# Electric multi-purpose quadcopter

**Who needs it**
Dealers who equip police, inspection and survey teams. They add their own camera and software and sell the complete kit. Their crews drive to a site, fly several times and drive on.

**What it must do**
- Carry a 1.3 kg camera, up to 150 mm tall, clear of the ground at rest.
- Hover loaded for 0.55 h on at most 700 W.
- Keep thrust of at least 1.6 times the loaded weight, for gusts.
- Know its position and heading from satellites, also near steel structures.
- Let the crew disarm the motors at the aircraft and from the transmitter.

**What it must fit**
- Camera: four M3 screws on a 60 mm square; 12-pin M12 × 1 plug; 12 V, 2 A.
- Chargers in the field: 22.2 V lithium packs.
- Transport case, inside: 650 × 550 × 450 mm, battery in. Propellers may come off.

**Limits**
- 5.7 kg ready to fly, without camera.
- One person, from case to take-off: 10 minutes.
- Battery changed without tools.
- −10 to 40 °C, light rain, wet grass.
- Battery to UN 38.3, since kits are shipped.

**Business**
- 120 a year.
- Works cost €3,500 each, without camera and transmitter.
- All tooling together: €10,000.

**The maker**
A small-series equipment builder with machining, sheet metal, welding, plastics, printing, painting and electronics assembly in house, and regular suppliers for castings, mouldings, composites, springs, gears and plating.

## Design

## What 1.3 kg for 33 minutes asks

The parts add up to about 6.55 kg, over the 5.7 kg wanted, so I size everything for the real figure. With the camera it is 7.85 kg, or 77 N: 19.3 N a rotor.

700 W for 0.55 h is 385 Wh. A six-cell pack of 22 Ah holds 22 × 22.2 = 488 Wh, so the flight uses 79% of it.

The worst load on an arm is full throttle on a fresh pack. Thrust grows with speed squared: 19.3 × (3,900 / 2,590)² = 44 N.

| Choice | Taken | Why the other loses |
|---|---|---|
| Rotors | 584 mm propellers | 381 mm ones need 584/381 = 1.53 times the power: 1,070 W, 22 minutes |
| Arms | fold sideways at the hull | Fixed arms leave it 810 mm wide over the pods; plug-in arms add loose parts and contacts to each set-up |
| Arm structure | nylon shell, bonded carbon spars | Solid nylon of 47 × 40 mm gives a bending stiffness of 430 N m²; the spars give 1,750 |
| Hull and arm shells | sintered nylon | Moulded laminate is lighter, but tools for two hull halves and four different arms would use up the tooling money |

## Folding four arms into one waist

The rotors stand about 1,000 mm apart on the diagonal. Each arm swings 122° into the hull's waist, where front and rear arms must pass. The front fold axes lean 4° forward and the rear ones 10.5°, which lifts the front arm and drops the rear one beneath it. The front arms fold first.

A 7075 knuckle turns on a 6 mm shoulder screw in a 7075 clevis. Disc springs press it and its friction washer against the upper jaw with 1,150 N, giving (0.3 × 7.35 + 0.1 × 4.6) × 1,150 = 3 N m. A folded arm's weight asks about 1.3 N m, so the arm stays where it is put.

In flight a sprung pin, 45 mm from the pivot, locks the arm. Full throttle turns the joint with about 2.4 N m, or 53 N on the pin. A ramp on the knuckle sinks the pin as the arm swings out; it then snaps home. With the arm out, a button that stays down shows an open lock.

## Stiff arms from soft nylon

The 1 mm nylon skin takes shear and twist. Two carbon rods above and two flats below take bending. At the end of a front knuckle, 44 N × 258 mm = 11.4 N m. Over 26 mm between the spars, that is 220 N in each, or 11 MPa.

The rotors shake the frame at 43 Hz in loaded hover and 65 Hz at full speed. I estimate an arm's first bend, with its root held, at 67 Hz up and down and 59 to 63 Hz sideways.

## Motors without gears

A flat 190 rpm/V outrunner drives each propeller directly. It gives 60 / (2π × 190) = 0.050 N m an ampere.

| | Needed | Available |
|---|---|---|
| Hover torque | 0.52 N m | 0.65 N m rated |
| Peak torque | 1.2 N m | 25 A × 0.050 = 1.25 N m |
| Peak current | 24 A | 25 A controller limit |

Two 696 bearings carry the rotor. Thrust passes through a circlip and shim into the lower one. The motor stands on a plate under the pod's floor, so thrust presses that plate home. The front blades pass about 13 mm above the controllers at rest.

## Hull, camera and battery

The hull's wall is 1.4 mm, and 1.1 mm in the nose. Bulkheads carry the arms and legs across it, and two keels tie the legs to the arms' bulkheads. It is split at the waist to fit the sintering chamber; the halves lap by 16 mm, bonded and screwed.

The camera plate rests on four silicone balls of 2.2 N/mm: √(8,800 / 1.3) / 2π = 13 Hz, well below the rotors. A washer under each ball is wider than the plate's hole, so a torn ball drops nothing. The damper screws reach 17 mm below the plate and stay still while it moves, so the camera needs slim spacers of about 20 mm.

The battery slides in from the tail into a blind-mate socket, which leaves the front of the belly to the camera. A finger paddle frees its catch with about 10 N, by estimate.

Two satellite antennas 430 mm apart give heading without the compass. The compass puck stands on a hump of the lid.

## Leads through the hinges

Two supply leads and a signal pair pass each hinge with a loop inside the hull. A rubber grommet in the knuckle holds them, so folding does not pull on the solder joints. The three phase leads run inside the arm from controller to motor. The radio has its own fuse and the payload its own 12 V converter, so a short in the camera's supply does not cut the control link.

## Making 120 a year

| Pieces | Material | Process and what it asks |
|---|---|---|
| Hull, arms, bay, battery case and cap, antenna feet | PA12 | sintered and painted; closed rooms need holes for powder |
| Lid | ASA, 1.6 mm | formed over one tool; no undercuts |
| Clevises, knuckles | 7075-T6 | milled; inner corners suit the cutter |
| Controller housings, leg sockets, tees | 6061-T6 | milled |
| Motor bases and bells, hubs, caps, buttons | 6061-T6 | turned; on the base, stator seat and upper bearing seat cut in one chucking |
| Motor shafts | stainless 420 | turned, hardened, ground |
| Lock pins, thrust sleeves | stainless 303 | turned |
| Lock springs | stainless 304 | coiled |
| Payload posts | acetal | turned |
| Motor plates; deck and payload plates | 6061-T6; 5052-H32 | laser cut, flat |
| Grommets; skid caps | EPDM | laser cut; moulded |
| Lenses | clear resin | printed |
| Controller, power and light boards | FR4 | etched and soldered |

Carbon spars and tubes, propellers, stators, magnet rings, bearings, cells, connectors, antennas and flight electronics are bought.

## Building and servicing

The hull is joined first; clevises, legs, bay and camera mount follow. Each arm is built on the bench: rods, knuckle and its pin, then the flats, one of which covers the pin's hole. Motor, light and controller close the arm. It slides into its clevis and takes the pivot screw. Power board, deck, lid, propellers and battery come last.

For service, six screws free the lid and four free a controller. Phase leads have enough slack to lift the controller before unplugging.

## Against the brief

| Target | Verdict |
|---|---|
| 1.3 kg camera, 150 mm tall | met; 165 mm remains under 20 mm spacers |
| Camera screws, plug and supply | screws and plug met: 60 mm square, 12-pin M12 × 1; 12 V 2 A not shown: a pin carries 1.5 A, so supply and return need two each, in a pin plan that suits the camera |
| 0.55 h at 700 W | to be tested; estimated 31 A × 22.2 V = 688 W, which about 90 g more takes to 700 W, so stiffening beyond that must be saved elsewhere |
| Thrust 1.6 times weight | to be tested; estimated 35 N a rotor at nominal voltage, 140 / 77 = 1.8; for 1.6 the pack must still hold about 20.8 V under full load at the flight's end |
| Position and heading | to be tested |
| Disarming | the puck's switch does it at the aircraft, but with motors running a hand reaches it between propellers 120 mm apart, so a second switch low on a leg is needed; to be tested with the transmitter, which is bought separately |
| 22.2 V charging | met; the charger needs a lead that fits the pack's plug |
| Case | met: about 585 × 480 × 400 mm folded, propellers off, in 650 × 550 × 450 mm |
| 5.7 kg | missed: about 6.55 kg |
| Ready in 10 minutes | to be tested; 16 propeller screws take most of it |
| Battery without tools | met: a finger paddle frees it and its plug mates blind |
| −10 to 40 °C, rain, wet grass | to be tested; pods drain, but motors are not sealed: they need rubber-sealed bearings and lacquered windings |
| UN 38.3 | to be tested on the complete pack |
| €3,500 and €10,000 tooling | not costed; sintering, laser cutting and only two forming tools, for lid and skid caps, serve them; costs and the sintering hours for 120 a year must be worked out before release |

The extra mass is the price of nylon and machined aluminium without laminate tools. Shedding 0.85 kg has no cheap cure: the nylon hull and arms weigh little over 1 kg by estimate, so laminate would save only part of it. Will the buyer take about 6.55 kg plus the stiffening below, or pay for laminate tools beyond the €10,000 and take a smaller excess?

The main weakness is the hull, which is softer than the arms. I estimate that hull, battery and arms sway together at 40 to 43 Hz, right at the hover rate. More wall would add to a mass already missed. The first aircraft therefore needs a run-up through all speeds with vibration logged, and a filter that follows the rotors. The filter calms the controls, not the structure: carbon strips bonded along the waist must lift the sway clear of the hover rate. Their size has to be worked out and shake-tested, and they add mass. The arms' sideways bend also falls below full rotor speed, and the up-and-down one clears it by only 2 Hz. Stiffer spars, still to be sized, must lift both well above 65 Hz.

The lid helps resist hull twist and has little reserve at full thrust on one motor, so that load is for bursts only. Gusts call for such bursts, so the lid and its screws must be sized to hold 1.5 × 44 = 66 N there, proven by a pull test; thicker sheet adds mass. No switch senses an open arm lock; the crew must look at the arms and the buttons. Each joint needs switches that sense the arm at its stop and the pin home, and keep the motors off until both are; they add leads in the hull, none through the hinges.

## Soft waist, thin lid, unwatched locks

The model that follows has none of these changes yet. Waist, arms, lid, locks, motor sealing and the second stop switch hold up its release, and so do the costing and the buyer's answer on mass.

design.py (build123d, millimetres) builds the pieces and their assembly, and ends with product, the parts list, where each made piece names the folder of its shop programs. Its other words: bodies: what moves as one, the first standing still; joins: how the copies of a body hold; joints: a tree, each at 0 in the pose drawn; after: joints that move first; holds_by: the pair that keeps a setting, or hand, or load; stops: copies that meet at the end of a range; springs: their two ends; cables: drawn only; order: each copy with the way it comes from, and how far; show: about six seconds of the product at work; comes_out: pulls right out; limbs: a latch, tab or flap that bends as part of its piece; carries: the load of its use; yearly: how many are made in a year; spec: the ratings, loads, sizes and flows of such a product; drives: what moves each axis; tools: tool points with their payload; balances: it walks, flies, swims or balances. Part 1 of 3:

FILE: design.py
"""Electric multi-purpose quadcopter with folding arms. Nose toward -y, the aircraft's left toward +x."""

import functools
import math

from build123d import *


# ---------------------------------------------------------------- Hull
HULL_WALL, NOSE_WALL = 1.4, 1.1  # ahead of the first bulkhead the skin carries no flight load
BELLY_Z, PLAN_Z = 245, 305
# Corners of the left half at PLAN_Z: x, y, radius, and how far the side that follows leans in down to the belly.
HULL_PLAN = [(0, -331, 12, 37), (103, -281, 18, 9), (127, -188, 50, 2), (127, -110, 10, 2), (93, -68, 10, 1), (93, 65, 10, 0), (123, 88, 10, 0), (123, 163, 12, 3), (72, 197, 30, 6), (0, 224, 70, 0)]
CHIN_R = 140  # the nose's radius grows to this at the belly
DECK_LINE = [(-340, 292), (-305, 304), (-275, 312), (-235, 321), (-180, 329), (-130, 333), (-90, 333), (-10, 329), (85, 321), (170, 318), (240, 316)]  # y, height in the middle
DECK_CROWN = 500  # radius across the deck
BELLY_FLAT = 74
BELLY_TUCK = [(-340, 44), (-200, 38), (-100, 34), (20, 10), (100, 4), (240, 4)]  # y, rise of the belly at x = 140
DECK_EDGE, BELLY_EDGE = 5, 8
SPLIT_Y = -58  # two halves, lapped, bonded and screwed, to suit the sintering chamber
FRAME_T, COAMING = 1.6, 6  # flanges, and the rim that hangs round the opening
# The bulkheads carry the arms and legs across the hull. y, height in the middle, thickness, half width of the window
BULKHEADS = [(-181, 284, 2.4, 24), (-103.5, 284, 2.4, 24), (10, 274, 2.8, 0), (81, 276, 2.4, 24), (160, 276, 2.4, 24)]
BULKHEAD_CAP = (35, 7, 2.5)  # a flange that keeps the top edge from buckling; half length, width, height
KEEL_X, KEEL_T, KEEL_Z, KEEL_CAP = 51, 2, 274, (7, 2)  # two keels lead the legs' fore-and-aft moment to the arms' bulkheads; inner face, thickness, top, flange
LAP_L, LAP_TOP, LAP_SCREWS = 16, 314, [(s * x, SPLIT_Y + 8) for x in (25, 65) for s in (1, -1)]  # the front half reaches into the rear one
DRAIN_D, DRAINS = 4, [(68, -150), (68, -85), (68, -22), (68, 72), (68, 92), (66, 166)]  # in each compartment, clear of the battery bay
LEAD_HOLE, LEAD_COLLAR = (13, 13.5, 26), 5  # for the battery's leads; half width, from, to; its collar keeps bilge water off the socket
HARNESS_X, HARNESS_WAYS = 77, {y: z for (y, *_), z in zip(BULKHEADS[1:], (270, 302, 263))}  # windows in the bulkheads, y: height
PILOT, CLEAR_M3, BOSS_D = 2.3, 3.4, 7.5  # for 2.9 thread-forming and M3 screws

# ---------------------------------------------------------------- Lid
LID_PLAN = [(0, -309, 24), (79, -276, 14), (79, 174, 14), (0, 214, 70)]
LID_T, LID_LAP = 1.6, 15
LID_WASHER = (5, 2.5, 0.5)  # nylon: it seals the screws, which stand inside the strip
SEAL_W, SEAL_FREE, SEAL_T = 5, 4, 2.8  # the sponge strip, free and squeezed
LID_SCREWS = [(s * 70, y) for y in (-262, -70, 147) for s in (1, -1)]
HUMP = [(-340, 0), (-165, 0), (-125, 0.1), (-85, 0.48), (-36, 1), (34, 1), (70, 0.66), (102, 0.14), (128, 0), (240, 0)]  # y, share of the full height
HUMP_TOP, HUMP_FOOT, HUMP_Z = 22, 66, 356
PUCK_Y, PUCK_D, PUCK_H, PUCK_PAD, PUCK_SCREWS = -8, 64, 14, 1, (-14, 14)
ANTENNAS = {"front": (-274, 324), "rear": (156, 337)}  # y, top of the foot
ANTENNA_D, ANTENNA_H, FOOT_D, FOOT_HOLE = 28, 48, 33, 16
SMA_D, SMA_PITCH, SMA_FLATS, SMA_L = 6.35, 0.706, 8, 11.4  # SMA, 1/4-36 UNS
JACK_SEAT, JACK_WEB, JACK_WASHER, JACK_NUT = 2.6, 2, (10, 6.4, 0.6), 1.8  # the jack's nut lies sunk in the foot
ANTENNA_GAP = 0.2  # the antenna tightens on the jack's face, clear of the foot

# ---------------------------------------------------------------- Arms (left side)
# pivot, lean: the fold axis, which leans forward so that the folded arms pass each other. way: from the pivot to the lock, along y.
# top: tip of the propeller cap. cant, dihedral: tilt of the rotor toward the waist and toward the hull. esc, rows: along the arm from the rotor;
# a row gives width, bottom and top there. keel: half the width of the underside, as a share of the whole. heel: radius between the root faces.
# button: length of the lock button
ARMS = {"front": dict(pivot=(115, -124, 300), lean=4, way=-1, top=(350, -352, 381), heading=-42.6, cant=-2, dihedral=2, esc=-217, keel=0.36, heel=0, button=11,
                      rows=[(-320, 47, 274, 314), (-250, 47, 282, 320), (-180, 45, 296, 326), (-70, 32, 313, 336), (-45, 35, 315, 338), (-20, 48, 317, 339)]),
        "rear": dict(pivot=(111, 103, 274), lean=10.5, way=1, top=(362, 352, 389), heading=42.4, cant=2, dihedral=4, esc=-233, keel=0.43, heel=14, button=17,
                     rows=[(-350, 50, 253, 303), (-280, 47, 268, 314), (-190, 42, 290, 326), (-70, 29, 317, 342), (-45, 33, 321, 345), (-20, 48, 324, 347)])}
ARM_WALL = 1  # a skin that takes shear and twist, while the spars take the bending
# Two rods lie in the beam's upper corners and two flats in its lower ones, from beside the knuckle into the pod's wall
# start: the inner end (along, out, height). slope, toe: how it climbs, and how it closes in toward the pod
RODS = {"front": dict(start=(-281, 18.1, 308.2), slope=5.5, toe=2, length=245, d=5), "rear": dict(start=(-304, 16.4, 300.4), slope=8.5, toe=1.7, length=272, d=6)}
FLATS = {"front": dict(start=(-278, 9, 280.6), slope=10.5, toe=0.8, length=245), "rear": dict(start=(-306, 11, 265.8), slope=13.5, toe=1.2, length=278)}
FLAT_W, FLAT_T, FLAT_MOUTH = 10, 2, 6  # the front flats go in from under the root, by mouths that are then filled with epoxy
SPAR_WEB, SPAR_COLLAR = 1.2, 8  # walls of the knuckle's sleeve, the spars' seats and the rib; length of the rib's collars
GUSSET_AIM, WEDGE = (55, 9, 8), (-6, 8)  # each rod is tied to a corner of the sleeve (along, across, up the stub), and each flat to its underside (from, to height)
RIB_WINDOW = (11, 6, 5)  # for the leads; half width, over the beam's bottom, under the controller
CHEEK = (-58, 8)  # in the neck the spars lie in grooves of two cheeks (from along, from out), which take epoxy through the pod's window
SPAR_LEAD, ARM_DRAIN = 0.5, 10  # chamfer on each spar's leading end; a drain lies so far behind the flats, under the root
POD_D, POD_TOP, POD_BOTTOM, POD_FLOOR, POD_RIM = 83, 14, -17.5, 2, 3.5
POD_WALL, POD_NECK = 1, (6, 14)  # under its floor the pod is a closed ring, tied to the beam's cheeks by two webs (from, to)
POD_WINDOW = (-8, 3.6)  # between the webs, for the leads, above the beam's floor
POD_STEP, POD_RELIEF = (-27, 3.6), 0.8  # the floor is thicker toward the beam (from x, top), and thinner over the rest of the ring
FOLD, STOW = 122, 25  # how far an arm folds, and how far a rear propeller is turned for it
# The four corners: end, side, how far the arm stands folded, angle of the propeller to the arm, hand (1 turns anticlockwise).
CORNERS = {"front left": ("front", 1, 14.4, 81, -1), "front right": ("front", -1, 0, 89, 1), "rear left": ("rear", 1, 0, 94, 1), "rear right": ("rear", -1, 0, 94, -1)}

# ---------------------------------------------------------------- Fold joint: x from the pivot to the lock, y outward, z up the pin
PIN_D, BUSH_D, BUSH_FLANGE = 6, 8, 1  # ISO 7379 shoulder screw in flanged bushes
PIN_L, PIN_THREAD, PIN_HEAD = 35, 9.5, 10
LOCK_X, LOCK_TRAVEL = 45, 4.5
ROOT_X, ROOT_Y = 21, 12.6  # the arm's two root faces
KNUCKLE_T, EYE_R, WEDGE_Y = 20, 11.5, 36
STUB_ANGLE, STUB_OFF, STUB_W, STUB_END, STUB_RAIL, STUB_FLOOR = 48, 13.5, 22, 70, 2.2, 1.6
STUB_PIN = (60, 7.5)  # along and across the stub
GRIP_AT, GRIP_T, GRIP_SLOT = (40, 1.3), 5, (3, 11.8)  # the harness grommet in the stub
LUG_T, LUG_W, LUG_Y, KEY_SLOT, KEY_X = 7, 14, -8, 4.9, 44.5
RAMP_ANGLE, RAMP_D, RAMP_END = 30, 12, (42.4, -8.5, 0.1)  # the lug's nose is a wedge that sinks the lock pin; where its cutter's tip stops
LUG_STOP = LUG_Y - 0.05  # within the play of the lock pin, which springs up home with the arm held against it
# The pivot's nut is set to 1,150 N on disc springs. They press a sleeve, the knuckle and its friction washer against the upper jaw:
# (0.3 x 7.35 + 0.1 x 4.6) x 1,150 = 3 N m, against 1.3 N m from a folded arm's weight and 2.4 N m from full throttle
FRICTION_WASHER, HINGE_WASHER = (17, 12.2, 1.3), (12, 6.05, 1)
THRUST_D, THRUST_SHANK, THRUST_FLANGE, THRUST_L = 8, 7.97, (12, 1), 6
DISC_SPRING, DISC_CONE = (12.5, 6.2, 0.7), 0.1  # DIN 2093 A, two nested pairs; the cone is 0.3 high when free
JAW_TOP, JAW_UPPER, JAW_LOWER, JAW_BOTTOM, JAW_BOSS = 15.5, 11.3, -12.5, -16.5, -19  # 0.5 of play until the nut is tightened
JAW_Y, MOUTH_Y, EAR_Y, BACK_Y = 6.5, -12.2, -10, -14.5
JAW_X, EAR_X, MOUTH_X, LUG_GAP, JAW_LEAD = (-9, 52), -16.5, 37.5, 4, 0.5
CLEVIS_SCREWS, CLEVIS_GRIP = [(17, -5, JAW_BOSS), (45, -9.8, JAW_BOTTOM)], 4  # driven up through the belly; x, y, seat
CLEVIS_WINDOW = (7, 33, 7.5)  # from, to, half height
BARREL_D, STEM_D, BUTTON_D = 8, 4, 8
BARREL_Z, BARREL_PLAY, BARREL_HEAD = (-11, -0.6), 0.1, (9.5, 1)
DRIVER_SLOT = (1.5, 1.4)  # holds the lock pin from below while its button is screwed on
SPRING_SEAT, BUTTON_Z, SPRING_D, SPRING_WIRE = 5.5, 18.5, 6, 0.6
BOND = 0.2  # line of gap-filling epoxy
PIN_Z, THRUST_Z = JAW_TOP - PIN_L, -KNUCKLE_T / 2 - BUSH_FLANGE
DISC_PAIR = 2 * DISC_SPRING[2] + DISC_CONE
DISC_Z = THRUST_Z - THRUST_L - DISC_PAIR  # where the two pairs meet
NUT_Z = DISC_Z - DISC_PAIR - HINGE_WASHER[2]

# ---------------------------------------------------------------- Motor: z = 0 is the face that it stands on
BELL_D, BELL_Z, BELL_TOP, BELL_SHOULDER = 71, 18, 27, (31.5, 24.2)
VENTS, VENT_R, VENT_W, VENT_ANGLE = 20, 32.4, 2.2, 9
BELL_ROOMS = [(12.5, 32.8, 20), (12.5, 30, 23), (12.5, 26, 23.8), (12.5, 22, 24.4)]  # from radius, to radius, up to
RING_BORE, RING_Z, MAGNETS = 67.8, 5, 28
STATOR_D, STATOR_BORE, STACK, STACK_Z, SLOTS = 62, 32, 8, 7, 24
BASE_D, BASE_H, BASE_CIRCLE, BASE_AIR = 36, 19, 25, (5, 24.5, 15)  # air holes: diameter, circle, angle from the diagonals
SHAFT_D, SHAFT_HEAD, BEARING_D, BEARING_W, BEARING_Z = 6, 8, 15, 5, (2, 14)  # 696 ZZ
BEARING_SEAT, JOURNAL = BEARING_D - 0.01, SHAFT_D - 0.02  # N7 outside; the shaft slides in with retaining compound, so no press force passes the balls
SHIM, SHIM_T, CLIP_T, CLIP_GROOVE = (12, 6.05), 0.5, 0.7, 5.7  # DIN 988 and DIN 471
WAVE_WASHER, WAVE_T, WAVE_FREE = (8.8, 6.2, 1), 0.15, 1.3  # outside, inside, working height; it preloads both bearings with 15 N
HUB_D, HUB_H, HUB_CIRCLE = 24, 5.5, 18
HUB_SPIGOT, HUB_NOSE, HUB_POCKET, CAP_SPIGOT = 10, 3, 5, 2.5  # for the propeller's 10 mm bore
CAP_D, CAP_T, NOSE_D, NOSE_H, NOSE_R = 26, 3, 9.6, 11.5, 3.5
PROP_HUB, PROP_T = 30, 6.5
PROP_Z = BELL_TOP + HUB_H
CAP_Z = PROP_Z + PROP_T
MOTOR_TOP = CAP_Z + CAP_T + NOSE_H
# Blade: radius, chord, pitch angle, thickness, set back, lift.
BLADE = [(9, 23, 0, 5.6, 0, 0), (20, 26, 2, 5.6, 0, 0), (33, 29, 11, 5.2, 0.5, -0.5), (50, 41, 20, 4.8, 4.5, -1.5), (70, 55, 23, 4.6, 7.5, -2), (95, 56, 20, 4.2, 7, -1.5), (140, 50, 15, 3.6, 5.5, -0.5),
         (200, 39, 10.5, 2.6, 3.5, 0.5), (255, 27, 8.2, 1.9, 3, 0), (282, 21, 7.4, 1.5, 3.5, -0.5), (292, 16, 7.2, 1.2, 5.5, -0.5)]
PLATE_D, PLATE_T, LEAD_SLOT = 56, 2.5, (-20, 11)  # motor plate, and the way for the leads (from x, width)
PLATE_SCREW_R, PLATE_SCREW_ANGLES = 23.5, (45, -45, 140, -140)  # uneven, so that it fits one way only
LIGHT, LIGHT_SCREW, LIGHT_GAP, LENS_D, LENS_T = (16, 49, 1.2), 20.5, 5, 57.4, 1.2
LIGHT_PLUG = (-4, 0)
LIGHT_Z = -PLATE_T - LIGHT_GAP
LENS_SEAT = -15.6

# ---------------------------------------------------------------- Speed controller: z = 0 is its seat on the arm
ESC_FLANGE, ESC_HOLES = (83, 43, 1.5), (37, 17)
ESC_BLOCK, ESC_STEP, ESC_BEVEL = (-14, 35, 32, 12.5), (-35, 28, 10.5), 2  # from, to, width, height; from, width, height
ESC_PANEL = (10, 24, 19, 0.5)  # the sunk panel on top: middle, length, width, depth
ESC_SIDE_PANEL, ESC_STEP_BEVEL = (32, 1.6), 1.5  # the recess in each side: length, depth
ESC_ROOM, ESC_PAD = (66, 25, 9.4), 2
ESC_SEAT, ESC_SEAT_WALL, INSERT_HOLE = (81, 40.8, 5), 1.4, (3.5, 5)  # the hollow pad on the arm, and the holes in it (diameter, depth)
ESC_BOARD, ESC_BOARD_SCREWS = (64, 23.6, 1.6), [(-8, 8.6), (28.6, -8.6)]
ESC_PADS = {"plus": (-28.5, 7.3), "minus": (-28.5, 2.3), "signal": (-28.2, -6.8), "light": (28, -7), "A": (3.5, 0), "B": (11.5, 0), "C": (19.5, 0)}  # on the board; the supply is an XT30 socket, pitch 5
SUPPLY_PIN, PHASE_PIN, BATTERY_PIN = 2.7, 2.1, 4  # the sockets' holes in the boards
PHASE_SOCKET, PHASE_PLUG = (23, 6, 7), (25, 11, 8)  # length, width, height
THERMAL_PAD, THERMAL_AT = (23, 7, 2.5), (11.5, 7)  # a strip behind each row of transistors, at its free thickness

# ---------------------------------------------------------------- Landing gear: z up the leg, y along the skid
SKID_AT, SPLAY = (206, 10, 14), 34
LEG_D, SKID_D, SKID_ENDS = 18, 16, (-182, 186)
TEE_W, TEE_H, TEE_BEVEL, LEG_FOOT = 21.5, 36, 1.5, 10
RIB_X, RIB_T, PINCH_X, PINCH_Z = 17, 11, 13.6, (20, 31)
SLIT, SLIT_R, SLIT_END = 1.2, 16, (23.5, 21)  # width, and the radius and centre of its sawn end
SOCKET_NECK, SOCKET_FLANGE, SOCKET_HOLES, SOCKET_PAD, SOCKET_BORE = 40, (42, 38, 4), 15, 7, 14
CAP_RIBS, CAP_RIB_D, CAP_CORE_D, CAP_L, CAP_END = 4, 28, 24, 27, 4
LEG_RUN = (BELLY_Z - SKID_AT[2]) / math.cos(math.radians(SPLAY))
SOCKET_X = SKID_AT[0] - LEG_RUN * math.sin(math.radians(SPLAY))

# ---------------------------------------------------------------- Battery and bay
BAY_W, BAY_Z, BAY_Y, BAY_RAKE, BAY_WALL = 118, 164, (30, 157), 40, 2
RAIL_X, BAY_RIB = 50, (8, 7)  # the rails stand on the side walls; a cross rib (width, depth) roots the catch
BAY_SCREWS = [(s * 64, y) for y in (42, 105, 178) for s in (1, -1)]
BAY_NOSE = (44, 12, 212)  # the hood over the socket: width, from y, from z
PACK_W, PACK_Z, PACK_Y, PACK_WALL, PACK_R = 113, (169, 241), (39, 238), 1.2, 4
PACK_KEY = (7.5, 4)  # a rebate along one top edge, so that it goes in one way only
PACK_SCREWS, PACK_GRIP = (30, 52), (60, 16, 222, 9)  # x, y; the finger hook's width, reach, top and lip
BLOCK, BLOCK_Y, BLOCK_PAD = (106, 173, 64), 63.2, (80, 140, 4)  # the cells in their sleeve, and the foam over them at its free height
PACK_SINK = 2.7  # a sunk panel in the case's top squeezes that foam
MANAGER, MANAGER_AT, MANAGER_SCREWS = (92, 36, 1.6), (PACK_Y[0] + 9.5, 199), (-40, 40)  # the management board: size; y, z; x
PACK_LIFT = 0.5  # under the pads that keep it down on its catch
CATCH_W, CATCH_T, CATCH_ROOT, CATCH_Y, CATCH_Z, CATCH_H, CATCH_BEND = 34, 3, 114, 146, 164.5, 3.6, 7.5  # CATCH_Z: the tongue's top; CATCH_H: its hook's overlap
PADDLE_Y, PADDLE_Z = (166, 182), 154  # a finger lies on it, under the pack
PLUG_Z, PLUG_POLES, PLUG_SCREWS = 226, 5.5, 16.5
SOCKET_BUSH, SOCKET_FLOAT = (8.5, 6.4, 3, 1.2), 0.8  # rubber: flange, shank, bore, flange's height; the socket follows the pack by so much

# ---------------------------------------------------------------- Avionics and payload mount
DECK_Z, DECK_T, DECK_W, DECK_Y = 286, 1, 100, (-212, 16)
DECK_SCREWS = [(s * 44, y) for y, *_ in BULKHEADS[:3] for s in (1, -1)]
POWER_BOARD, POWER_AT, POWER_HOLES = (96, 62, 2), (0, 45, 256), 22.5
POWER_NOTCH = (9.5, 9, 2)  # the battery's leads rise here; half width, depth, corner radius
POWER_PADS = {"battery": [(PLUG_POLES, -23), (-PLUG_POLES, -23)], "front": [(42, -4.6), (42, 2.6)], "rear": [(42, -14.4), (42, -21.6)]}  # plus, minus; XT90, pitch 11, and XT60, pitch 7.2
XT90 = (22, 10.5, 13, 17)  # length, width, heights of socket and plug
ARM_SOCKET_PIN = 4.5
POWER_PLUGS = {"pilot": (-37, 26.5), "backup": (-43.5, 15.5), "radio": (14.2, 26.5), "payload": (37, 26.5), "data": (-14.5, 26.5)}
PILOT_BOX, PILOT_Y, DAMPER = (46, 84, 17), -34, (12, 6)
RECEIVER, RECEIVER_Y, RECEIVER_HOLES = (54, 62, 1.6), -172, (23, 27)
RADIO, RADIO_Y, RADIO_HOLES = (62, 36, 14), -108, (26, 13)
DIPOLE, UPRIGHT_AT, CROSSED_AT = (8, 62), (48, -232, 248), (-42, -252, 253)  # one link antenna stands and one lies across, so that neither has its null ahead or astern
POSTS, POST_D, POST_L, POST_THREAD, POST_PAD = [(s * 42, y) for y in (-72, -129) for s in (1, -1)], 12, 54, 13, 3
PAYLOAD_T, PAYLOAD_HOLES = 1.5, 30  # 4 x M3 on a 60 square
# Four hollow silicone balls of 2.2 N/mm sag 1.5 under 1.3 kg: 13 Hz, against 43 Hz of the rotors and 86 Hz of their blades.
BALL_D, BALL_NECK, BALL_H, BALL_WALL = 17, 10, 15, 1.2
SLEEVE_D, SLEEVE_L, BALL_WASHER = 4.5, 20, (12, 3.2, 1)  # the washer is wider than the plate's hole, so a torn ball drops nothing
PAYLOAD_Y = (POSTS[0][1] + POSTS[2][1]) / 2
PAYLOAD_SOCKET_Y = -150
PAYLOAD_Z = BELLY_Z - POST_L - SLEEVE_L + BALL_H

UP = (Align.CENTER, Align.CENTER, Align.MIN)


# ================================================================ Curves, outlines and plain solids
def smooth(rows, x, k=1):
    """Column k of a table at x, on a curve that passes through the rows and never overshoots them."""
    rates = [(b[k] - a[k]) / (b[0] - a[0]) for a, b in zip(rows, rows[1:])]
    slopes = [rates[0], *(2 * p * q / (p + q) if p * q > 0 else 0 for p, q in zip(rates, rates[1:])), rates[-1]]
    i = min(max(sum(r[0] <= x for r in rows) - 1, 0), len(rows) - 2)
    h = rows[i + 1][0] - rows[i][0]
    t = (x - rows[i][0]) / h
    return (1 + 2 * t) * (1 - t) ** 2 * rows[i][k] + t * (1 - t) ** 2 * h * slopes[i] + t * t * (3 - 2 * t) * rows[i + 1][k] + t * t * (t - 1) * h * slopes[i + 1]


def steps(a, b, n):
    return [a + (b - a) * i / n for i in range(n + 1)]


def circle_of(d, n, start=0):
    return [(d / 2 * math.cos(math.radians(start + 360 * i / n)), d / 2 * math.sin(math.radians(start + 360 * i / n))) for i in range(n)]


def polar(r, angles):
    return [(r * math.cos(math.radians(a)), r * math.sin(math.radians(a))) for a in angles]


def four(x, y):
    return [(x, y), (-x, y), (-x, -y), (x, -y)]


def both_sides(half):
    return list(half) + [(-x, y, r) for x, y, r in half[::-1] if x]


def rounded(corners, z=0.0, inset=0.0):
    """A closed outline through (x, y, radius), anticlockwise, with each corner rounded; inset shrinks it all round."""
    edges, ends = [], []
    for (ax, ay, _), (bx, by, r), (cx, cy, _) in zip(corners[-1:] + corners[:-1], corners, corners[1:] + corners[:1]):
        b = Vector(bx, by, z)
        p, q = (Vector(ax, ay, z) - b).normalized(), (Vector(cx, cy, z) - b).normalized()
        half, way, mid = math.acos(p.dot(q)) / 2, 1 if q.cross(p).Z > 0 else -1, (p + q).normalized()
        b += mid * (way * inset / math.sin(half))
        r = max(r - way * inset, 0.5) if r else 0
        ends.append((b + p * (r / math.tan(half)), b + mid * (r / math.sin(half) - r), b + q * (r / math.tan(half)), r))
    for (a, m, b, r), after in zip(ends, ends[1:] + ends[:1]):
        edges += ([Edge.make_three_point_arc(a, m, b)] if r else []) + [Edge.make_line(b, after[0])]
    return Wire(edges)


def prism(corners, z0, z1, inset=0.0):
    return Solid.extrude(Face(rounded(corners, z0, inset)), (0, 0, z1 - z0))


def along_y(corners, y0, y1, inset=0.0):
    """An outline of (x, z, radius), drawn out along y."""
    return Plane.XZ * prism(corners, -y1, -y0, inset)


def along_x(corners, x0, x1, inset=0.0):
    """An outline of (y, z, radius), drawn out along x."""
    return Plane.YZ * prism(corners, x0, x1, inset)


def oblong(x0, x1, y0, y1, r=0):
    return [(x0, y0, r), (x1, y0, r), (x1, y1, r), (x0, y1, r)]


def keyed(length, width):
    """A plug's outline, with one corner cut off."""
    x, y = length / 2, width / 2
    return [(-x, -y, 0), (x, -y, 0), (x, y - 2.5, 0), (x - 2.5, y, 0), (-x, y, 0)]


def slab(x0, x1, y0, y1, z0, z1, r=0):
    return prism(oblong(x0, x1, y0, y1, r), z0, z1)


def post(x, y, z0, z1, d):
    return Solid.make_cylinder(d / 2, z1 - z0, Plane((x, y, z0)))


def peg(x, z, y0, y1, d):
    return Solid.make_cylinder(d / 2, y1 - y0, Plane((x, y0, z), z_dir=(0, 1, 0)))


def turned(profile):
    """A section of (radius, z) or (radius, z, corner radius), turned about z."""
    return Solid.revolve(Plane.XZ * Face(rounded([(*p, 0)[:3] for p in profile])), 360, Axis.Z)


def ring(outer, inner, z0, z1):
    return turned(oblong(inner / 2, outer / 2, z0, z1))


def twin(solids):
    """Features of the left side, and the same on the right."""
    return [*solids, *(s.mirror(Plane.YZ) for s in solids)]


# ================================================================ Places
def across(place, side):
    """A place on the left, or its twin on the right."""
    p = Plane(place)
    flip = lambda v: (side * v.X, v.Y, v.Z)
    return Location(Plane(flip(p.origin), flip(p.x_dir), flip(p.z_dir)))


def hinge(end):
    a = ARMS[end]
    return Pos(*a["pivot"]) * Rot(a["lean"], 0, 0) * Rot(0, 0, 90 * a["way"])


def at_hinge(end, solids):
    return [hinge(end) * (s.mirror(Plane.XZ) if ARMS[end]["way"] > 0 else s) for s in solids]


def arm_line(end):
    return Pos(*ARMS[end]["top"][:2], 0) * Rot(0, 0, ARMS[end]["heading"])


def arm_frame(end):
    """The arm's own axes: z runs out along the beam, x is its up."""
    first, last = ARMS[end]["rows"][0], ARMS[end]["rows"][-1]
    return arm_line(end) * Pos(0, 0, last[2]) * Rot(0, 90 - round(math.degrees(math.atan2(last[2] - first[2], last[0] - first[0]))), 0) * Rot(0, 0, 180)


def motor_seat(end):
    a = ARMS[end]
    return arm_line(end) * Pos(0, 0, a["top"][2]) * Rot(a["cant"], 0, 0) * Rot(0, -a["dihedral"], 0) * Pos(0, 0, -MOTOR_TOP)


def spar_seats(end, spars):
    """A pair of rods or flats. z runs out along each from its inner end, y is its up."""
    (along, out, height), slope, toe = (spars[end][k] for k in ("start", "slope", "toe"))
    return [arm_line(end) * Pos(along, s * out, height) * Rot(0, 0, -s * toe) * Rot(0, -slope, 0) * Location(Plane.YZ) for s in (1, -1)]


def esc_seat(end):
    a = ARMS[end]
    inner, outer = (smooth(a["rows"], a["esc"] + s, 3) for s in (-ESC_HOLES[0], ESC_HOLES[0]))
    return arm_line(end) * Pos(a["esc"], 0, (inner + outer) / 2 + 0.5) * Rot(0, -math.degrees(math.atan2(outer - inner, 2 * ESC_HOLES[0])), 0)


STUB = Rot(0, 0, STUB_ANGLE) * Pos(0, -STUB_OFF, 0)
LEG = Pos(*SKID_AT) * Rot(0, -SPLAY, 0)
FLANGE = Rot(0, SPLAY, 0)  # in the leg socket's frame
SOCKET = Pos(0, 0, LEG_RUN) * Rot(0, 180, 0)  # in the leg's frame
SOCKET_CLAMP = Pos(0, 0, SOCKET_NECK - TEE_H)
PLATE_SCREWS = polar(PLATE_SCREW_R, PLATE_SCREW_ANGLES)
AIR_HOLES = polar(BASE_AIR[1] / 2, [a + s * BASE_AIR[2] for a in range(45, 360, 90) for s in (1, -1)])
CASE_SCREWS = [Pos(s * PACK_SCREWS[0], PACK_SCREWS[1], z) * Rot(turn, 0, 0) for z, turn in zip(PACK_Z, (180, 0)) for s in (1, -1)]
DIPOLES = [Pos(*UPRIGHT_AT), Pos(*CROSSED_AT) * Rot(0, 90, 0)]


def on_stub(s, t, r=0):
    p = (STUB * Pos(s, t, 0)).position
    return (p.X, p.Y, r)


def deck_z(x, y):
    return smooth(DECK_LINE, y) - x * x / (2 * DECK_CROWN)


def lid_z(x, y):
    """The lid's top: it follows the deck, and rises to a flat hump under the puck."""
    t = min(max((HUMP_FOOT - abs(x)) / (HUMP_FOOT - HUMP_TOP), 0), 1)
    low = deck_z(x, y) + SEAL_T + LID_T
    return low + (HUMP_Z - low) * smooth(HUMP, y) * t * t * (3 - 2 * t)


def on_lid(x, y):
    """A place on the lid's top, square to it."""
    return Location(Plane((x, y, lid_z(x, y)), z_dir=(deck_z(x - 1, y) - deck_z(x + 1, y), deck_z(x, y - 1) - deck_z(x, y + 1), 2)))


# ================================================================ Hull, lid and bay
@functools.cache
def under(height, lift, half=140, across_by=4, along_by=20):
    """All that lies under the surface height(x, y) + lift."""
    wires = []
    for y in steps(DECK_LINE[0][0], DECK_LINE[-1][0], along_by):
        top = [Vector(x, y, height(x, y) + lift) for x in steps(-half, half, across_by)]
        box = [top[-1], Vector(half, y, 200), Vector(-half, y, 200), top[0]]
        wires.append(Wire([Edge.make_spline(top, parameters=list(range(across_by + 1))), *(Edge.make_line(a, b) for a, b in zip(box, box[1:]))]))
    return Solid.make_loft(wires)


def under_lid(lift):
    return under(lid_z, lift, 88, 32, 40)


def lid_inside_z(x, y):
    return lid_z(x, y) - LID_T * math.hypot(1, lid_z(x + 0.5, y) - lid_z(x - 0.5, y), lid_z(x, y + 0.5) - lid_z(x, y - 0.5))


def inside_lid():
    return under(lid_inside_z, 0, 88, 32, 40)


def over_belly(lift):
    """All that lies over the belly, which is flat in the middle and tucks up toward the sides."""
    wires, z = [], BELLY_Z + lift
    for y in steps(BELLY_TUCK[0][0], BELLY_TUCK[-1][0], 8):
        rise = smooth(BELLY_TUCK, y)
        sides = [Edge.make_bezier((s * BELLY_FLAT, y, z), (s * (BELLY_FLAT + 140) / 2, y, z), (s * 140, y, z + rise)) for s in (1, -1)]
        box = [(140, y, z + rise), (140, y, 360), (-140, y, 360), (-140, y, z + rise)]
        wires.append(Wire([Edge.make_line((-BELLY_FLAT, y, z), (BELLY_FLAT, y, z)), sides[0], *(Edge.make_line(a, b) for a, b in zip(box, box[1:])), sides[1]]))
    return Solid.make_loft(wires)


def hull_plan(z, wall):
    """The hull's outline at height z: each side leans in by its own amount."""
    depth, sides = PLAN_Z - BELLY_Z, []
    for (ax, ay, _, lean), (bx, by, _, _) in zip(HULL_PLAN, HULL_PLAN[1:]):
        n = Vector(by - ay, ax - bx).normalized()
        sides.append((n.X, n.Y, n.dot(Vector(ax, ay)) - lean * (PLAN_Z - z) / depth - wall * math.hypot(1, lean / depth)))
    sides = [(1, 0, 0), *sides, (1, 0, 0)]
    half = [((c * e - b * f) / (a * e - b * d), (a * f - c * d) / (a * e - b * d), row[2] - math.copysign(wall, a * e - b * d if row[0] else 1))
            for (a, b, c), (d, e, f), row in zip(sides, sides[1:], HULL_PLAN)]
    if z < BELLY_Z:
        half[0] = (*half[0][:2], CHIN_R - wall)
    return rounded(both_sides(half), z)


def rim(shape, way):
    """The edges where the sides meet the faces that look up (1) or down (-1)."""
    edges = [e for f in shape.faces() if way * f.normal_at().Z > 0.8 for e in f.edges()]
    return [e for e in edges if sum(e.is_same(other) for other in edges) == 1]


def hull_body(wall=0.0):
    with BuildPart() as body:
        add(Solid.make_loft([hull_plan(z, wall) for z in (BELLY_Z - 5, 340)], ruled=True))
        add(under(deck_z, -wall), mode=Mode.INTERSECT)
        add(over_belly(wall), mode=Mode.INTERSECT)
        top, bottom = rim(body.part, 1), rim(body.part, -1)
        fillet(bottom, BELLY_EDGE - wall)
        fillet([e for e in body.edges() if any(e.is_same(t) for t in top)], DECK_EDGE - wall)
    return body.part


def clevis_outline(x0=JAW_X[0]):
    """Seen from outside, with a boss under the lower jaw for one screw. From EAR_X it is the back, whose ear stops the folded arm."""
    x, x1, r = CLEVIS_SCREWS[0][0], JAW_X[1], 3.5
    return [(x0, JAW_BOTTOM, 2), (x - 7.5, JAW_BOTTOM, r), (x - 4.5, JAW_BOSS, 1), (x + 4.5, JAW_BOSS, 1), (x + 7.5, JAW_BOTTOM, r), (x1, JAW_BOTTOM, 2), (x1, JAW_TOP, 2), (x0, JAW_TOP, 2)]


def hull_frame():
    """What stands in the hull's room: bulkheads, the flanges of the split, housings for the clevises, pads and bosses. All."""
    floor, parts = BELLY_Z - 2, []
    cap_x, cap_w, cap_h = BULKHEAD_CAP
    for y, middle, t, _ in BULKHEADS:
        web = [(140, floor, 0), (140, 345, 0), (65, 345, 0), (65, middle + 15, 0), (50, middle, 0)]
        parts += [along_y(both_sides(web), y - t / 2, y + t / 2), slab(-cap_x, cap_x, y - cap_w / 2, y + cap_w / 2, middle - cap_h, middle, 3)]
    parts += prism(both_sides(LID_PLAN), 290, 345, LID_LAP - FRAME_T).cut(under(deck_z, -COAMING)).solids()
    parts.append(along_y(both_sides([(140, floor, 0), (140, 345, 0), (82, 345, 0), (82, 254, 8)]), SPLIT_Y - FRAME_T, SPLIT_Y))
    parts += twin([slab(78, 140, SPLIT_Y - FRAME_T, SPLIT_Y + FRAME_T, LAP_TOP + 1, 345)])
    (y0, *_), (y1, *_), (keel_w, keel_h) = BULKHEADS[1], BULKHEADS[3], KEEL_CAP
    parts += twin([slab(KEEL_X, KEEL_X + KEEL_T, y0, y1, floor, KEEL_Z), slab(KEEL_X, KEEL_X + keel_w, y0, y1, KEEL_Z - keel_h, KEEL_Z)])
    parts.append(prism(oblong(-LEAD_HOLE[0], LEAD_HOLE[0], *LEAD_HOLE[1:], 4), floor, BELLY_Z + HULL_WALL + LEAD_COLLAR, -HULL_WALL))
    for end in ARMS:
        parts += twin(at_hinge(end, [slab(EAR_X - 2, JAW_X[1] + 6.5, -13, 20, JAW_BOTTOM - 2.5, JAW_TOP + 2), slab(-56, 0, MOUTH_Y - 2, 20, JAW_LOWER - HULL_WALL, JAW_UPPER + BOND + HULL_WALL),
                                     *(post(x, y, z - CLEVIS_GRIP, z, 10) for x, y, z in CLEVIS_SCREWS)]))
    parts += twin([slab(SOCKET_X - 21, SOCKET_X + 21, SKID_AT[1] - 20, SKID_AT[1] + 20, floor, BELLY_Z + SOCKET_PAD, 4)])
    parts += [post(x, y, floor, DECK_Z, BOSS_D) for x, y in DECK_SCREWS]
    parts += [post(x, y + POWER_AT[1], floor, POWER_AT[2], BOSS_D) for x, y in four(POWER_HOLES, POWER_HOLES)]
    parts += [post(x, y, floor, BELLY_Z + 7.5, BOSS_D) for x, y in BAY_SCREWS]
    parts += twin([slab(POSTS[0][0] - 13, POSTS[0][0] + 13, POSTS[2][1] - 13, SPLIT_Y - 1, floor, BELLY_Z + POST_PAD)])
    parts += [on_lid(x, y) * post(0, 0, -12, -3, BOSS_D) for x, y in LID_SCREWS]
    x, y, z = CROSSED_AT
    parts += [post(*UPRIGHT_AT[:2], floor, UPRIGHT_AT[2] + 16, DIPOLE[0] + 3), *(slab(x + s, x + s + 4, y - 6, y + 6, floor, z) for s in (12, DIPOLE[1] - 16))]
    return parts


def hull_openings():
    low, cuts = BELLY_Z - 3, [prism(both_sides(LID_PLAN), 303, 350, LID_LAP)]
    for end in ARMS:
        cuts += twin(at_hinge(end, [
            Pos(0, 0, BOND) * along_y(clevis_outline(), -24, JAW_Y + BOND, -BOND), Pos(0, 0, BOND) * along_y(clevis_outline(EAR_X), -24, EAR_Y, -BOND),  # the clevis stands on its pocket's floor
            slab(-56, LOCK_X + 2, MOUTH_Y, 30, JAW_LOWER, JAW_UPPER + BOND), slab(LOCK_X, LOCK_X + 9, EAR_Y + 0.5, 30, -LUG_GAP - 0.4, LUG_GAP + 0.4),  # the slot that the knuckle swings in
            post(0, 0, 0, 45, PIN_HEAD + 0.8), post(0, 0, -60, JAW_BOTTOM + 1, DISC_SPRING[0] + 1.5), post(LOCK_X, 0, 0, 45, BUTTON_D + 0.8), post(LOCK_X, 0, -60, 0, BARREL_HEAD[0] + 0.8),
            *(hole for x, y, z in CLEVIS_SCREWS for hole in (post(x, y, -60, z + 1, CLEAR_M3), post(x, y, -60, z - CLEVIS_GRIP, 6.6)))]))
    cuts += twin([along_y(oblong(HARNESS_X - 8, HARNESS_X + 8, z - 8.5, z + 8.5, 5), y - 3, y + 3) for y, z in HARNESS_WAYS.items()])
    cuts += [along_y(oblong(-w, w, 253, middle - 7, 6), y - t, y + t) for y, middle, t, w in BULKHEADS if w]
    cuts += twin([post(SOCKET_X + SOCKET_HOLES, SKID_AT[1] + s * SOCKET_HOLES, 303, 350, 9) for s in (1, -1)])  # notches for the driver
    cuts += twin([post(SOCKET_X + x, SKID_AT[1] + y, low, BELLY_Z + SOCKET_PAD + 1, CLEAR_M3) for x, y in four(SOCKET_HOLES, SOCKET_HOLES)])
    cuts += [post(x, y, DECK_Z - 10, DECK_Z + 1, PILOT) for x, y in DECK_SCREWS]
    cuts += [post(x, y + POWER_AT[1], POWER_AT[2] - 9.5, POWER_AT[2] + 1, PILOT) for x, y in four(POWER_HOLES, POWER_HOLES)]
    cuts += [post(x, y, low, BELLY_Z + 10, PILOT) for x, y in BAY_SCREWS] + [post(x, y, low, BELLY_Z + POST_PAD + 1, CLEAR_M3) for x, y in POSTS]
    cuts += [on_lid(x, y) * post(0, 0, -9, 0, 3.5) for x, y in LID_SCREWS]
    cuts += [slab(-LEAD_HOLE[0], LEAD_HOLE[0], *LEAD_HOLE[1:], low, BELLY_Z + 12, 4), post(0, PAYLOAD_SOCKET_Y, low, BELLY_Z + 3, 12.2)]  # battery leads, payload socket
    cuts += twin([post(x, y, low, BELLY_Z + 3, DRAIN_D) for x, y in DRAINS] + [slab(KEEL_X - 1, KEEL_X + KEEL_T + 1, y - 3, y + 3, BELLY_Z + HULL_WALL, BELLY_Z + 5) for y in (-22, 72)])
    cuts += [post(x, y, low, BELLY_Z + 3, CLEAR_M3) for x, y in LAP_SCREWS]
    cuts += [slab(x - 1.5, x + 1.5, y, y + 24, low, BELLY_Z + 3, 1) for x in steps(-24, 24, 6) for y in (-240, -38)]  # vents and drains
    cuts += [place * post(0, 0, 0, DIPOLE[1], DIPOLE[0] + BOND) for place in DIPOLES]
    return cuts


@functools.cache
def hull():
    with BuildPart() as room:
        add(hull_body(HULL_WALL))
        add(hull_body(NOSE_WALL).split(Plane((0, BULKHEADS[0][0] - 8, 0), z_dir=(0, -1, 0))))
        add(hull_frame(), mode=Mode.SUBTRACT)
    with BuildPart() as shell:
        add(hull_body())
        add(room.part, mode=Mode.SUBTRACT)
        add([on_lid(x, y) * post(0, 0, -6, -LID_T, BOSS_D - 0.5) for x, y in LID_SCREWS])  # the lid stops on these, with its seal squeezed
        add(hull_openings(), mode=Mode.SUBTRACT)
    return shell.part


def laps():
    """Tongues of the front half that lie on the rear half's belly, keels and sides, with bosses for four screws from below"""
    y0, y1, z, keel = SPLIT_Y - FRAME_T, SPLIT_Y + LAP_L, BELLY_Z + HULL_WALL + BOND, KEEL_X - BOND
    waist, _, _, lean = HULL_PLAN[4]
    side = lambda height, inward=0: (waist - lean * (PLAN_Z - height) / (PLAN_Z - BELLY_Z) - HULL_WALL - BOND - inward, height, 0)
    return [slab(-keel, keel, y0, y1, z, z + FRAME_T), *(post(x, y, z, z + 8, BOSS_D) for x, y in LAP_SCREWS),
            *twin([slab(keel - FRAME_T, keel, y0 - 6, y1, z, KEEL_Z), slab(keel - 1, KEEL_X + 1, y0 - 6, SPLIT_Y, z, KEEL_Z), slab(KEEL_X + KEEL_T + BOND, BELLY_FLAT, y0, y1, z, z + FRAME_T),
                   along_y([side(258, FRAME_T), side(258), side(LAP_TOP), side(LAP_TOP, FRAME_T)], y0, y1)])]


def make_hull_front():
    with BuildPart() as half:
        add(hull())
        split(bisect_by=Plane((0, SPLIT_Y, 0), z_dir=(0, -1, 0)))
        add(laps())
        add([post(x, y, BELLY_Z, BELLY_Z + 11, PILOT) for x, y in LAP_SCREWS], mode=Mode.SUBTRACT)
    return half.part


def make_hull_rear():
    with BuildPart() as half:
        add(hull())
        split(bisect_by=Plane((0, SPLIT_Y, 0), z_dir=(0, 1, 0)))
    return half.part


def lid_holes():
    """Upright holes of the lid: x, y, diameter."""
    return [(0, y, FOOT_HOLE) for y, _ in ANTENNAS.values()] + [(0, PUCK_Y, 10)] + [(0, PUCK_Y + s, CLEAR_M3) for s in PUCK_SCREWS]


def make_lid():
    with BuildPart() as lid:
        add(prism(both_sides(LID_PLAN), 250, 380))
        add(under_lid(0), mode=Mode.INTERSECT)
        add(inside_lid(), mode=Mode.SUBTRACT)
        add([post(x, y, 250, 380, d) for x, y, d in lid_holes()] + [on_lid(x, y) * post(0, 0, -4, 2, 3) for x, y in LID_SCREWS], mode=Mode.SUBTRACT)
    return lid.part


def make_lid_seal():
    """Drawn at its free height, into the lid that squeezes it."""
    with BuildPart() as seal:
        add(prism(both_sides(LID_PLAN), 250, 380, 0.2))
        add(prism(both_sides(LID_PLAN), 250, 380, 0.2 + SEAL_W), mode=Mode.SUBTRACT)
        add(under(deck_z, SEAL_FREE), mode=Mode.INTERSECT)
        add(under(deck_z, 0), mode=Mode.SUBTRACT)
    return seal.part


def antenna_foot(end):
    """A collar that stands the antenna upright on the sloping lid."""
    y, top = ANTENNAS[end]
    with BuildPart() as foot:
        add(turned([(0, -20), (FOOT_D / 2 + 1, -20), (FOOT_D / 2 - 1.2, -3.2), (FOOT_D / 2 - 0.4, -2.4), (FOOT_D / 2 - 0.4, -1.2), (ANTENNA_D / 2 + 0.5, 0), (0, 0)]))
        add(Pos(0, -y, -top) * under_lid(0.1), mode=Mode.SUBTRACT)
        add(post(0, 0, lid_z(0, y) - top - 5, -3, FOOT_HOLE - 0.6))  # spigot
        web = -JACK_SEAT - JACK_WEB
        add([post(0, 0, -25, web - 2.5, 12), hexagon(SMA_FLATS + 0.5, web - 3, web), post(0, 0, web - 1, 1, SMA_D + 0.5), post(0, 0, -JACK_SEAT, 1, 14)], mode=Mode.SUBTRACT)  # the hexagon keeps the jack from turning
    return foot.part


def make_antenna_foot_front():
    return antenna_foot("front")


def make_antenna_foot_rear():
    return antenna_foot("rear")


def catch_profile():
    """The tongue with its hook, and the paddle that drops away from the pack."""
    (y0, y1), top, low, hook = PADDLE_Y, CATCH_Z, CATCH_Z - CATCH_T, PACK_Z[0] - 0.4
    return [(CATCH_ROOT - 1, low, 0), (y0 - 12, low, 2), (y0 - 2, PADDLE_Z - CATCH_T, 4), (y1, PADDLE_Z - CATCH_T, 1), (y1, PADDLE_Z + 1.5, 0.8), (y1 - 2, PADDLE_Z + 1.5, 0), (y1 - 3.5, PADDLE_Z, 0), (y0, PADDLE_Z, 2),
            (y0 - 10, top, 0), (CATCH_Y + 2, hook, 0), (CATCH_Y, hook, 0), (CATCH_Y, top, 0), (CATCH_ROOT - 1, top, 0)]

def make_battery_bay():
    (y0, y1), w, floor = BAY_Y, BAY_W / 2, BAY_Z + BAY_WALL
    (nose_w, nose_y, nose_z), (rib_w, rib_h) = BAY_NOSE, BAY_RIB
    pad = lambda y, z, x0, x1: along_x([(y - 6, z, 0), (y + 3, z, 0), (y + 10, BELLY_Z, 0), (y - 6, BELLY_Z, 0)], x0, x1)
    with BuildPart() as bay:
        add(along_y([(-w, BAY_Z, 5), (w, BAY_Z, 5), (w, BELLY_Z, 0), (-w, BELLY_Z, 0)], y0, y1 + BAY_RAKE))
        add(slab(-nose_w / 2, nose_w / 2, nose_y, y0 + 1, nose_z, BELLY_Z))
        add([slab(min(x - 5.5, x / 2), max(x + 5.5, x / 2), y - 6, y + 6, BELLY_Z - 2.5, BELLY_Z, 3) for x, y in BAY_SCREWS])
        add(along_y([(-w, BAY_Z, 5), (w, BAY_Z, 5), (w, 260, 0), (-w, 260, 0)], y0 + BAY_WALL, 260, BAY_WALL), mode=Mode.SUBTRACT)
        add([slab(-nose_w / 2 + BAY_WALL, nose_w / 2 - BAY_WALL, nose_y + BAY_WALL, y0, nose_z + BAY_WALL, 260), slab(-12, 12, nose_y + 6, y0 - 6, nose_z - 1, nose_z + 3, 2)], mode=Mode.SUBTRACT)  # the hood, with its drain
        add(twin([along_y([(RAIL_X, floor - 1, 0), (w - 3, floor - 1, 0), (w - 1, PACK_Z[0], 0), (RAIL_X, PACK_Z[0], 0)], y0 + 1, y1 + 2), slab(RAIL_X - 3, RAIL_X + 1, y0 + 1, PACK_Y[0], floor - 1, 180)]))  # rails and end stops
        for _, y in BAY_SCREWS[::2]:  # pads keep the pack down; those on the right reach into its rebate
            add([pad(y, PACK_Z[1] + PACK_LIFT, RAIL_X, w - 1), pad(y, PACK_Z[1] + PACK_LIFT - PACK_KEY[1], 1 - w, -RAIL_X)])
        add([peg(s * PLUG_SCREWS, PLUG_Z, y0 - 7, y0 + 1, BOSS_D) for s in (1, -1)])
        add(along_x([(y1 - 5, BAY_Z - 5, 0), (260, BAY_Z - 5, 0), (260, BELLY_Z, 0), (y1 + BAY_RAKE, BELLY_Z, 0), (y1 + 1, BAY_Z + 4, 0)], -70, 70), mode=Mode.SUBTRACT)
        add([slab(-40, 40, y0 + 10, CATCH_ROOT - rib_w - 8, BAY_Z - 1, floor + 1, 10), slab(-CATCH_W / 2 - 1.5, CATCH_W / 2 + 1.5, CATCH_ROOT, y1 + 5, BAY_Z - 1, floor + 1)], mode=Mode.SUBTRACT)  # air for the pack, room for the catch
        add(along_y(both_sides([(24, BAY_Z - rib_h, 20), (w - 6, BAY_Z + 0.5, 0), (w - 6, floor, 0)]), CATCH_ROOT - rib_w, CATCH_ROOT))
        add(along_x(catch_profile(), -CATCH_W / 2, CATCH_W / 2))
        add([post(x, y, BELLY_Z - 4, BELLY_Z + 1, CLEAR_M3) for x, y in BAY_SCREWS], mode=Mode.SUBTRACT)
        add([along_y(oblong(-11, 11, PLUG_Z - 6, PLUG_Z + 6, 2), y0 - 1, y0 + 3, -SOCKET_FLOAT), *(peg(s * PLUG_SCREWS, PLUG_Z, y0 - 8, y0 + 3, PILOT) for s in (1, -1))], mode=Mode.SUBTRACT)
    return bay.part


# ================================================================ Battery
def pack_section():
    (z0, z1), w, (key_w, key_h) = PACK_Z, PACK_W / 2, PACK_KEY
    return [(-w, z0, PACK_R), (w, z0, PACK_R), (w, z1, PACK_R), (key_w - w, z1, 0), (key_w - w, z1 - key_h, 0), (-w, z1 - key_h, 0)]


def make_battery_case():
    (y0, y1), (z0, z1), w, (grip_w, reach, top, lip) = PACK_Y, PACK_Z, PACK_W / 2, PACK_GRIP
    tooth, middle = z0 - 0.4 - CATCH_H, BLOCK_Y + BLOCK[1] / 2
    panel = oblong(-BLOCK_PAD[0] / 2, BLOCK_PAD[0] / 2, middle - BLOCK_PAD[1] / 2, middle + BLOCK_PAD[1] / 2, 1)
    with BuildPart() as case:
        add(along_y(oblong(-w, w, z0, z1, PACK_R), y0 + PACK_WALL, y1))
        fillet(case.faces().sort_by(Axis.Y)[-1].edges(), PACK_R - 1.5)
        add(slab(-w - 1, PACK_KEY[0] - w, y0, y1 + 1, z1 - PACK_KEY[1], z1 + 1), mode=Mode.SUBTRACT)
        add(along_y(pack_section(), y0, BLOCK_Y + BLOCK[1], PACK_WALL), mode=Mode.SUBTRACT)
        add(prism(panel, z1 - PACK_SINK - PACK_WALL, z1 - 0.5, -PACK_WALL))
        add(prism(panel, z1 - PACK_SINK, z1 + 1), mode=Mode.SUBTRACT)
        add(twin([slab(BLOCK[0] / 2 + 0.3, w - 1, BLOCK_Y + 2, y1 - 2, z, z + 1.2) for z in (z0 + 16, z1 - 22)]))  # ribs beside the cells
        add(along_x([(y1 - 1, top - 2.5, 0), (y1 + reach - 2.5, top - 2.5, 2), (y1 + reach - 2.5, top - 2.5 - lip, 1), (y1 + reach, top - 2.5 - lip, 1), (y1 + reach, top, 4), (y1 - 1, top + 3, 0)], -grip_w / 2, grip_w / 2))  # finger hook
        add(along_x([(CATCH_Y - 12, z0 + 1, 0), (CATCH_Y - 12, z0, 0), (CATCH_Y - 2, tooth, 0), (CATCH_Y - 0.3, tooth, 0), (CATCH_Y - 0.3, z0 + 1, 0)], -9, 9))  # tooth for the catch
        add([place * post(0, 0, -2, 1, CLEAR_M3) for place in CASE_SCREWS], mode=Mode.SUBTRACT)
    return case.part


def make_battery_cap():
    """The pack's front end, with its plug, management board and vents. The bosses of its four screws also block the cells"""
    y0, wall = PACK_Y[0], PACK_WALL + BOND
    with BuildPart() as cap:
        add(along_y(pack_section(), y0, y0 + PACK_WALL))
        add(along_y(pack_section(), y0 + 1, PACK_SCREWS[1] - 4, wall))
        add(along_y(pack_section(), y0 + PACK_WALL, BLOCK_Y, wall + 1), mode=Mode.SUBTRACT)
        add([slab(-12, 12, y0 + 1, y0 + 8, PLUG_Z - 7, PLUG_Z + 7), *(peg(x, MANAGER_AT[1], y0 + 1, MANAGER_AT[0], BOSS_D) for x in MANAGER_SCREWS)])
        for place in CASE_SCREWS:
            x, _, z = (place * Pos(0, 0, -wall - 4)).position
            add([place * post(0, 0, -wall - 8, -wall, BOSS_D), slab(x - 1.2, x + 1.2, y0 + 1, BLOCK_Y - BOND, z - 4, z + 4)])
        add([place * post(0, 0, -11, 0, PILOT) for place in CASE_SCREWS], mode=Mode.SUBTRACT)
        add([slab(-9.6, 9.6, y0 - 1, y0 + 9, PLUG_Z - 4.6, PLUG_Z + 4.6), *(peg(x, MANAGER_AT[1], y0 + 0.9, BLOCK_Y, PILOT) for x in MANAGER_SCREWS),
             *(slab(x - 1, x + 1, y0 - 1, y0 + 2, PACK_Z[0] + 5, PACK_Z[0] + 12) for x in steps(-15, 15, 5))], mode=Mode.SUBTRACT)
    return cap.part


def make_cell_block():
    """Six pouch cells as their maker joins them: tabs welded to a tab board under a cover, all in one sleeve."""
    w, length, h = BLOCK
    with BuildPart() as block:
        add(along_y(oblong(-w / 2, w / 2, 0, h, 3), 0, length))
        chamfer(block.faces().sort_by(Axis.Y)[-1].edges(), 1.5)
    return block.part


def make_cell_pad():
    with BuildPart() as pad:
        Box(*BLOCK_PAD, align=UP)
    return pad.part


def make_management_board():
    w, h, t = MANAGER
    with BuildPart() as board:
        add(slab(-w / 2, w / 2, -h / 2, h / 2, 0, t, 2))
        add([slab(x - 3, x + 3, y - 2.5, y + 2.5, 1, 3.6) for x in steps(-28, 28, 7) for y in (-11, 11)] + [slab(-5, 5, -5, 5, 1, 3)])
        add([post(x, 0, -1, 3, 3.2) for x in MANAGER_SCREWS], mode=Mode.SUBTRACT)
    return board.part


def make_battery_plug():
    with BuildPart() as plug:
        add([along_y(oblong(-9.5, 9.5, -4.5, 4.5, 1.5), -11, 8), slab(-11, 11, 8, 10, -6, 6)])
        chamfer(plug.faces().sort_by(Axis.Y)[0].edges(), 1)
        add([peg(s * PLUG_POLES, 0, -12, -1, 4.5) for s in (1, -1)], mode=Mode.SUBTRACT)
    return plug.part


def make_battery_socket():
    """Its mouth is flared, and its ears float on rubber bushes."""
    mouth = lambda y, flare: Plane.XZ * rounded(oblong(-9.7, 9.7, -4.7, 4.7, 1.5), -y, -flare)
    with BuildPart() as socket:
        add([along_y(oblong(-PLUG_SCREWS - 5, PLUG_SCREWS + 5, -7.5, 7.5, 3), 0, 2.5), along_y(oblong(-11, 11, -6, 6, 2), -15, 6.5)])
        add([along_y(oblong(-9.7, 9.7, -4.7, 4.7, 1.5), -4.3, 7), Solid.make_loft([mouth(5, 0), mouth(6.5, SOCKET_FLOAT)]), *(peg(s * PLUG_SCREWS, 0, -1, 3, SOCKET_BUSH[1]) for s in (1, -1))], mode=Mode.SUBTRACT)
        add([Pos(s * PLUG_POLES, 0, 0) * Rot(-90, 0, 0) * turned([(0, -5), (2.25, -5), (2.25, 3, 1.5), (0, 3)]) for s in (1, -1)])
    return socket.part


def make_socket_bush():
    """Rubber on a steel core, which the screw clamps; z = 0 is the underside of its flange."""
    flange, shank, bore, h = SOCKET_BUSH
    return bought(turned([(bore / 2, -2.5), (shank / 2, -2.5), (shank / 2, 0), (flange / 2, 0), (flange / 2, h), (bore / 2, h)]))


# ================================================================ Arms and fold joints
def knuckle_outline():
    """The knuckle seen along its pin, without the lock lug."""
    reach = math.hypot(ROOT_X, WEDGE_Y)
    lead, heel = math.atan2(WEDGE_Y, ROOT_X) + math.acos(EYE_R / reach), math.radians(-78)
    half, tan, cos = STUB_W / 2, math.tan(math.radians(STUB_ANGLE)), math.cos(math.radians(STUB_ANGLE))
    with BuildSketch() as outline:
        add(Face(rounded([(EYE_R * math.cos(heel), EYE_R * math.sin(heel), 0), (MOUTH_X - 1.5, -4, 2), (MOUTH_X - 1.5, JAW_Y + 0.8, 2.2),
                          ((JAW_Y + 0.8 + (STUB_OFF + half) / cos) / tan, JAW_Y + 0.8, 0), on_stub(STUB_END, -half, 1.5), on_stub(STUB_END, half, 1.5),
                          (ROOT_X, ROOT_X * tan - (STUB_OFF - half) / cos, 3.2), (ROOT_X, WEDGE_Y, 1), (EYE_R * math.cos(lead), EYE_R * math.sin(lead), 0)])))
        Circle(EYE_R)
    return outline.face()


def ramp():
    """What the pointed cutter takes from one side of the lug's nose."""
    (x, y, z), r = RAMP_END, RAMP_D / 2
    top = z + r * math.tan(math.radians(RAMP_ANGLE))
    return [along_x([(y, z, 0), (y + r, top, 0), (y - r, top, 0)], x, x + 20), Pos(x, y, 0) * Rot(0, 0, -45) * turned([(0, z), (r, top), (0, top)])]


def make_knuckle(ramps=True):
    """One piece serves all four arms: it is turned over for the other hand."""
    t, inner, (pin_s, pin_t) = KNUCKLE_T / 2, STUB_W / 2 - STUB_RAIL, STUB_PIN
    with BuildPart() as knuckle:
        extrude(knuckle_outline(), t, both=True)
        lug = [(MOUTH_X - 6, -3.5, 0), (MOUTH_X + 1.5, -3.5, 2.2), (MOUTH_X + 3, LUG_Y, 0.5), (LOCK_X + LUG_W / 2, LUG_Y, 1.5), (LOCK_X + LUG_W / 2, 7, 4),
               on_stub(35.5, -STUB_W / 2, 2.2), on_stub(39, -STUB_W / 2), on_stub(39, 2 - STUB_W / 2), (MOUTH_X - 6, 6, 0)]
        add(prism(lug, -LUG_T / 2, LUG_T / 2))
        channel = [(8.6, -16, 0), (MOUTH_X - 5, -16, 0), (MOUTH_X - 5, 6, 4), on_stub(pin_s - 9, -inner, 4), on_stub(pin_s - 4, 3.5 - pin_t, 4), on_stub(STUB_END + 5, 3.5 - pin_t), on_stub(STUB_END + 5, inner), on_stub(22, inner, 4), (8.6, on_stub(22, inner)[1], 4)]
        add(prism(channel, STUB_FLOOR - t, t + 1), mode=Mode.SUBTRACT)  # way for the harness
        add([post(0, 0, -t, t, BUSH_D), post(LOCK_X, 0, -t, t, BARREL_D), post(*on_stub(pin_s, -pin_t)[:2], -t, t, 3)], mode=Mode.SUBTRACT)
        add(slab(KEY_X - KEY_SLOT / 2, KEY_X + KEY_SLOT / 2, LUG_Y - 1, 0, -t, t), mode=Mode.SUBTRACT)  # the stem passes out here
        if ramps:
            add([side for cut in ramp() for side in (cut, cut.mirror(Plane.XY))], mode=Mode.SUBTRACT)
        chamfer([e for e in knuckle.edges().filter_by(GeomType.CIRCLE) if abs(e.radius - BUSH_D / 2) < 1e-3 and e.arc_center.X < 1 and abs(e.arc_center.Y) < 1], 0.4)
    return knuckle.part
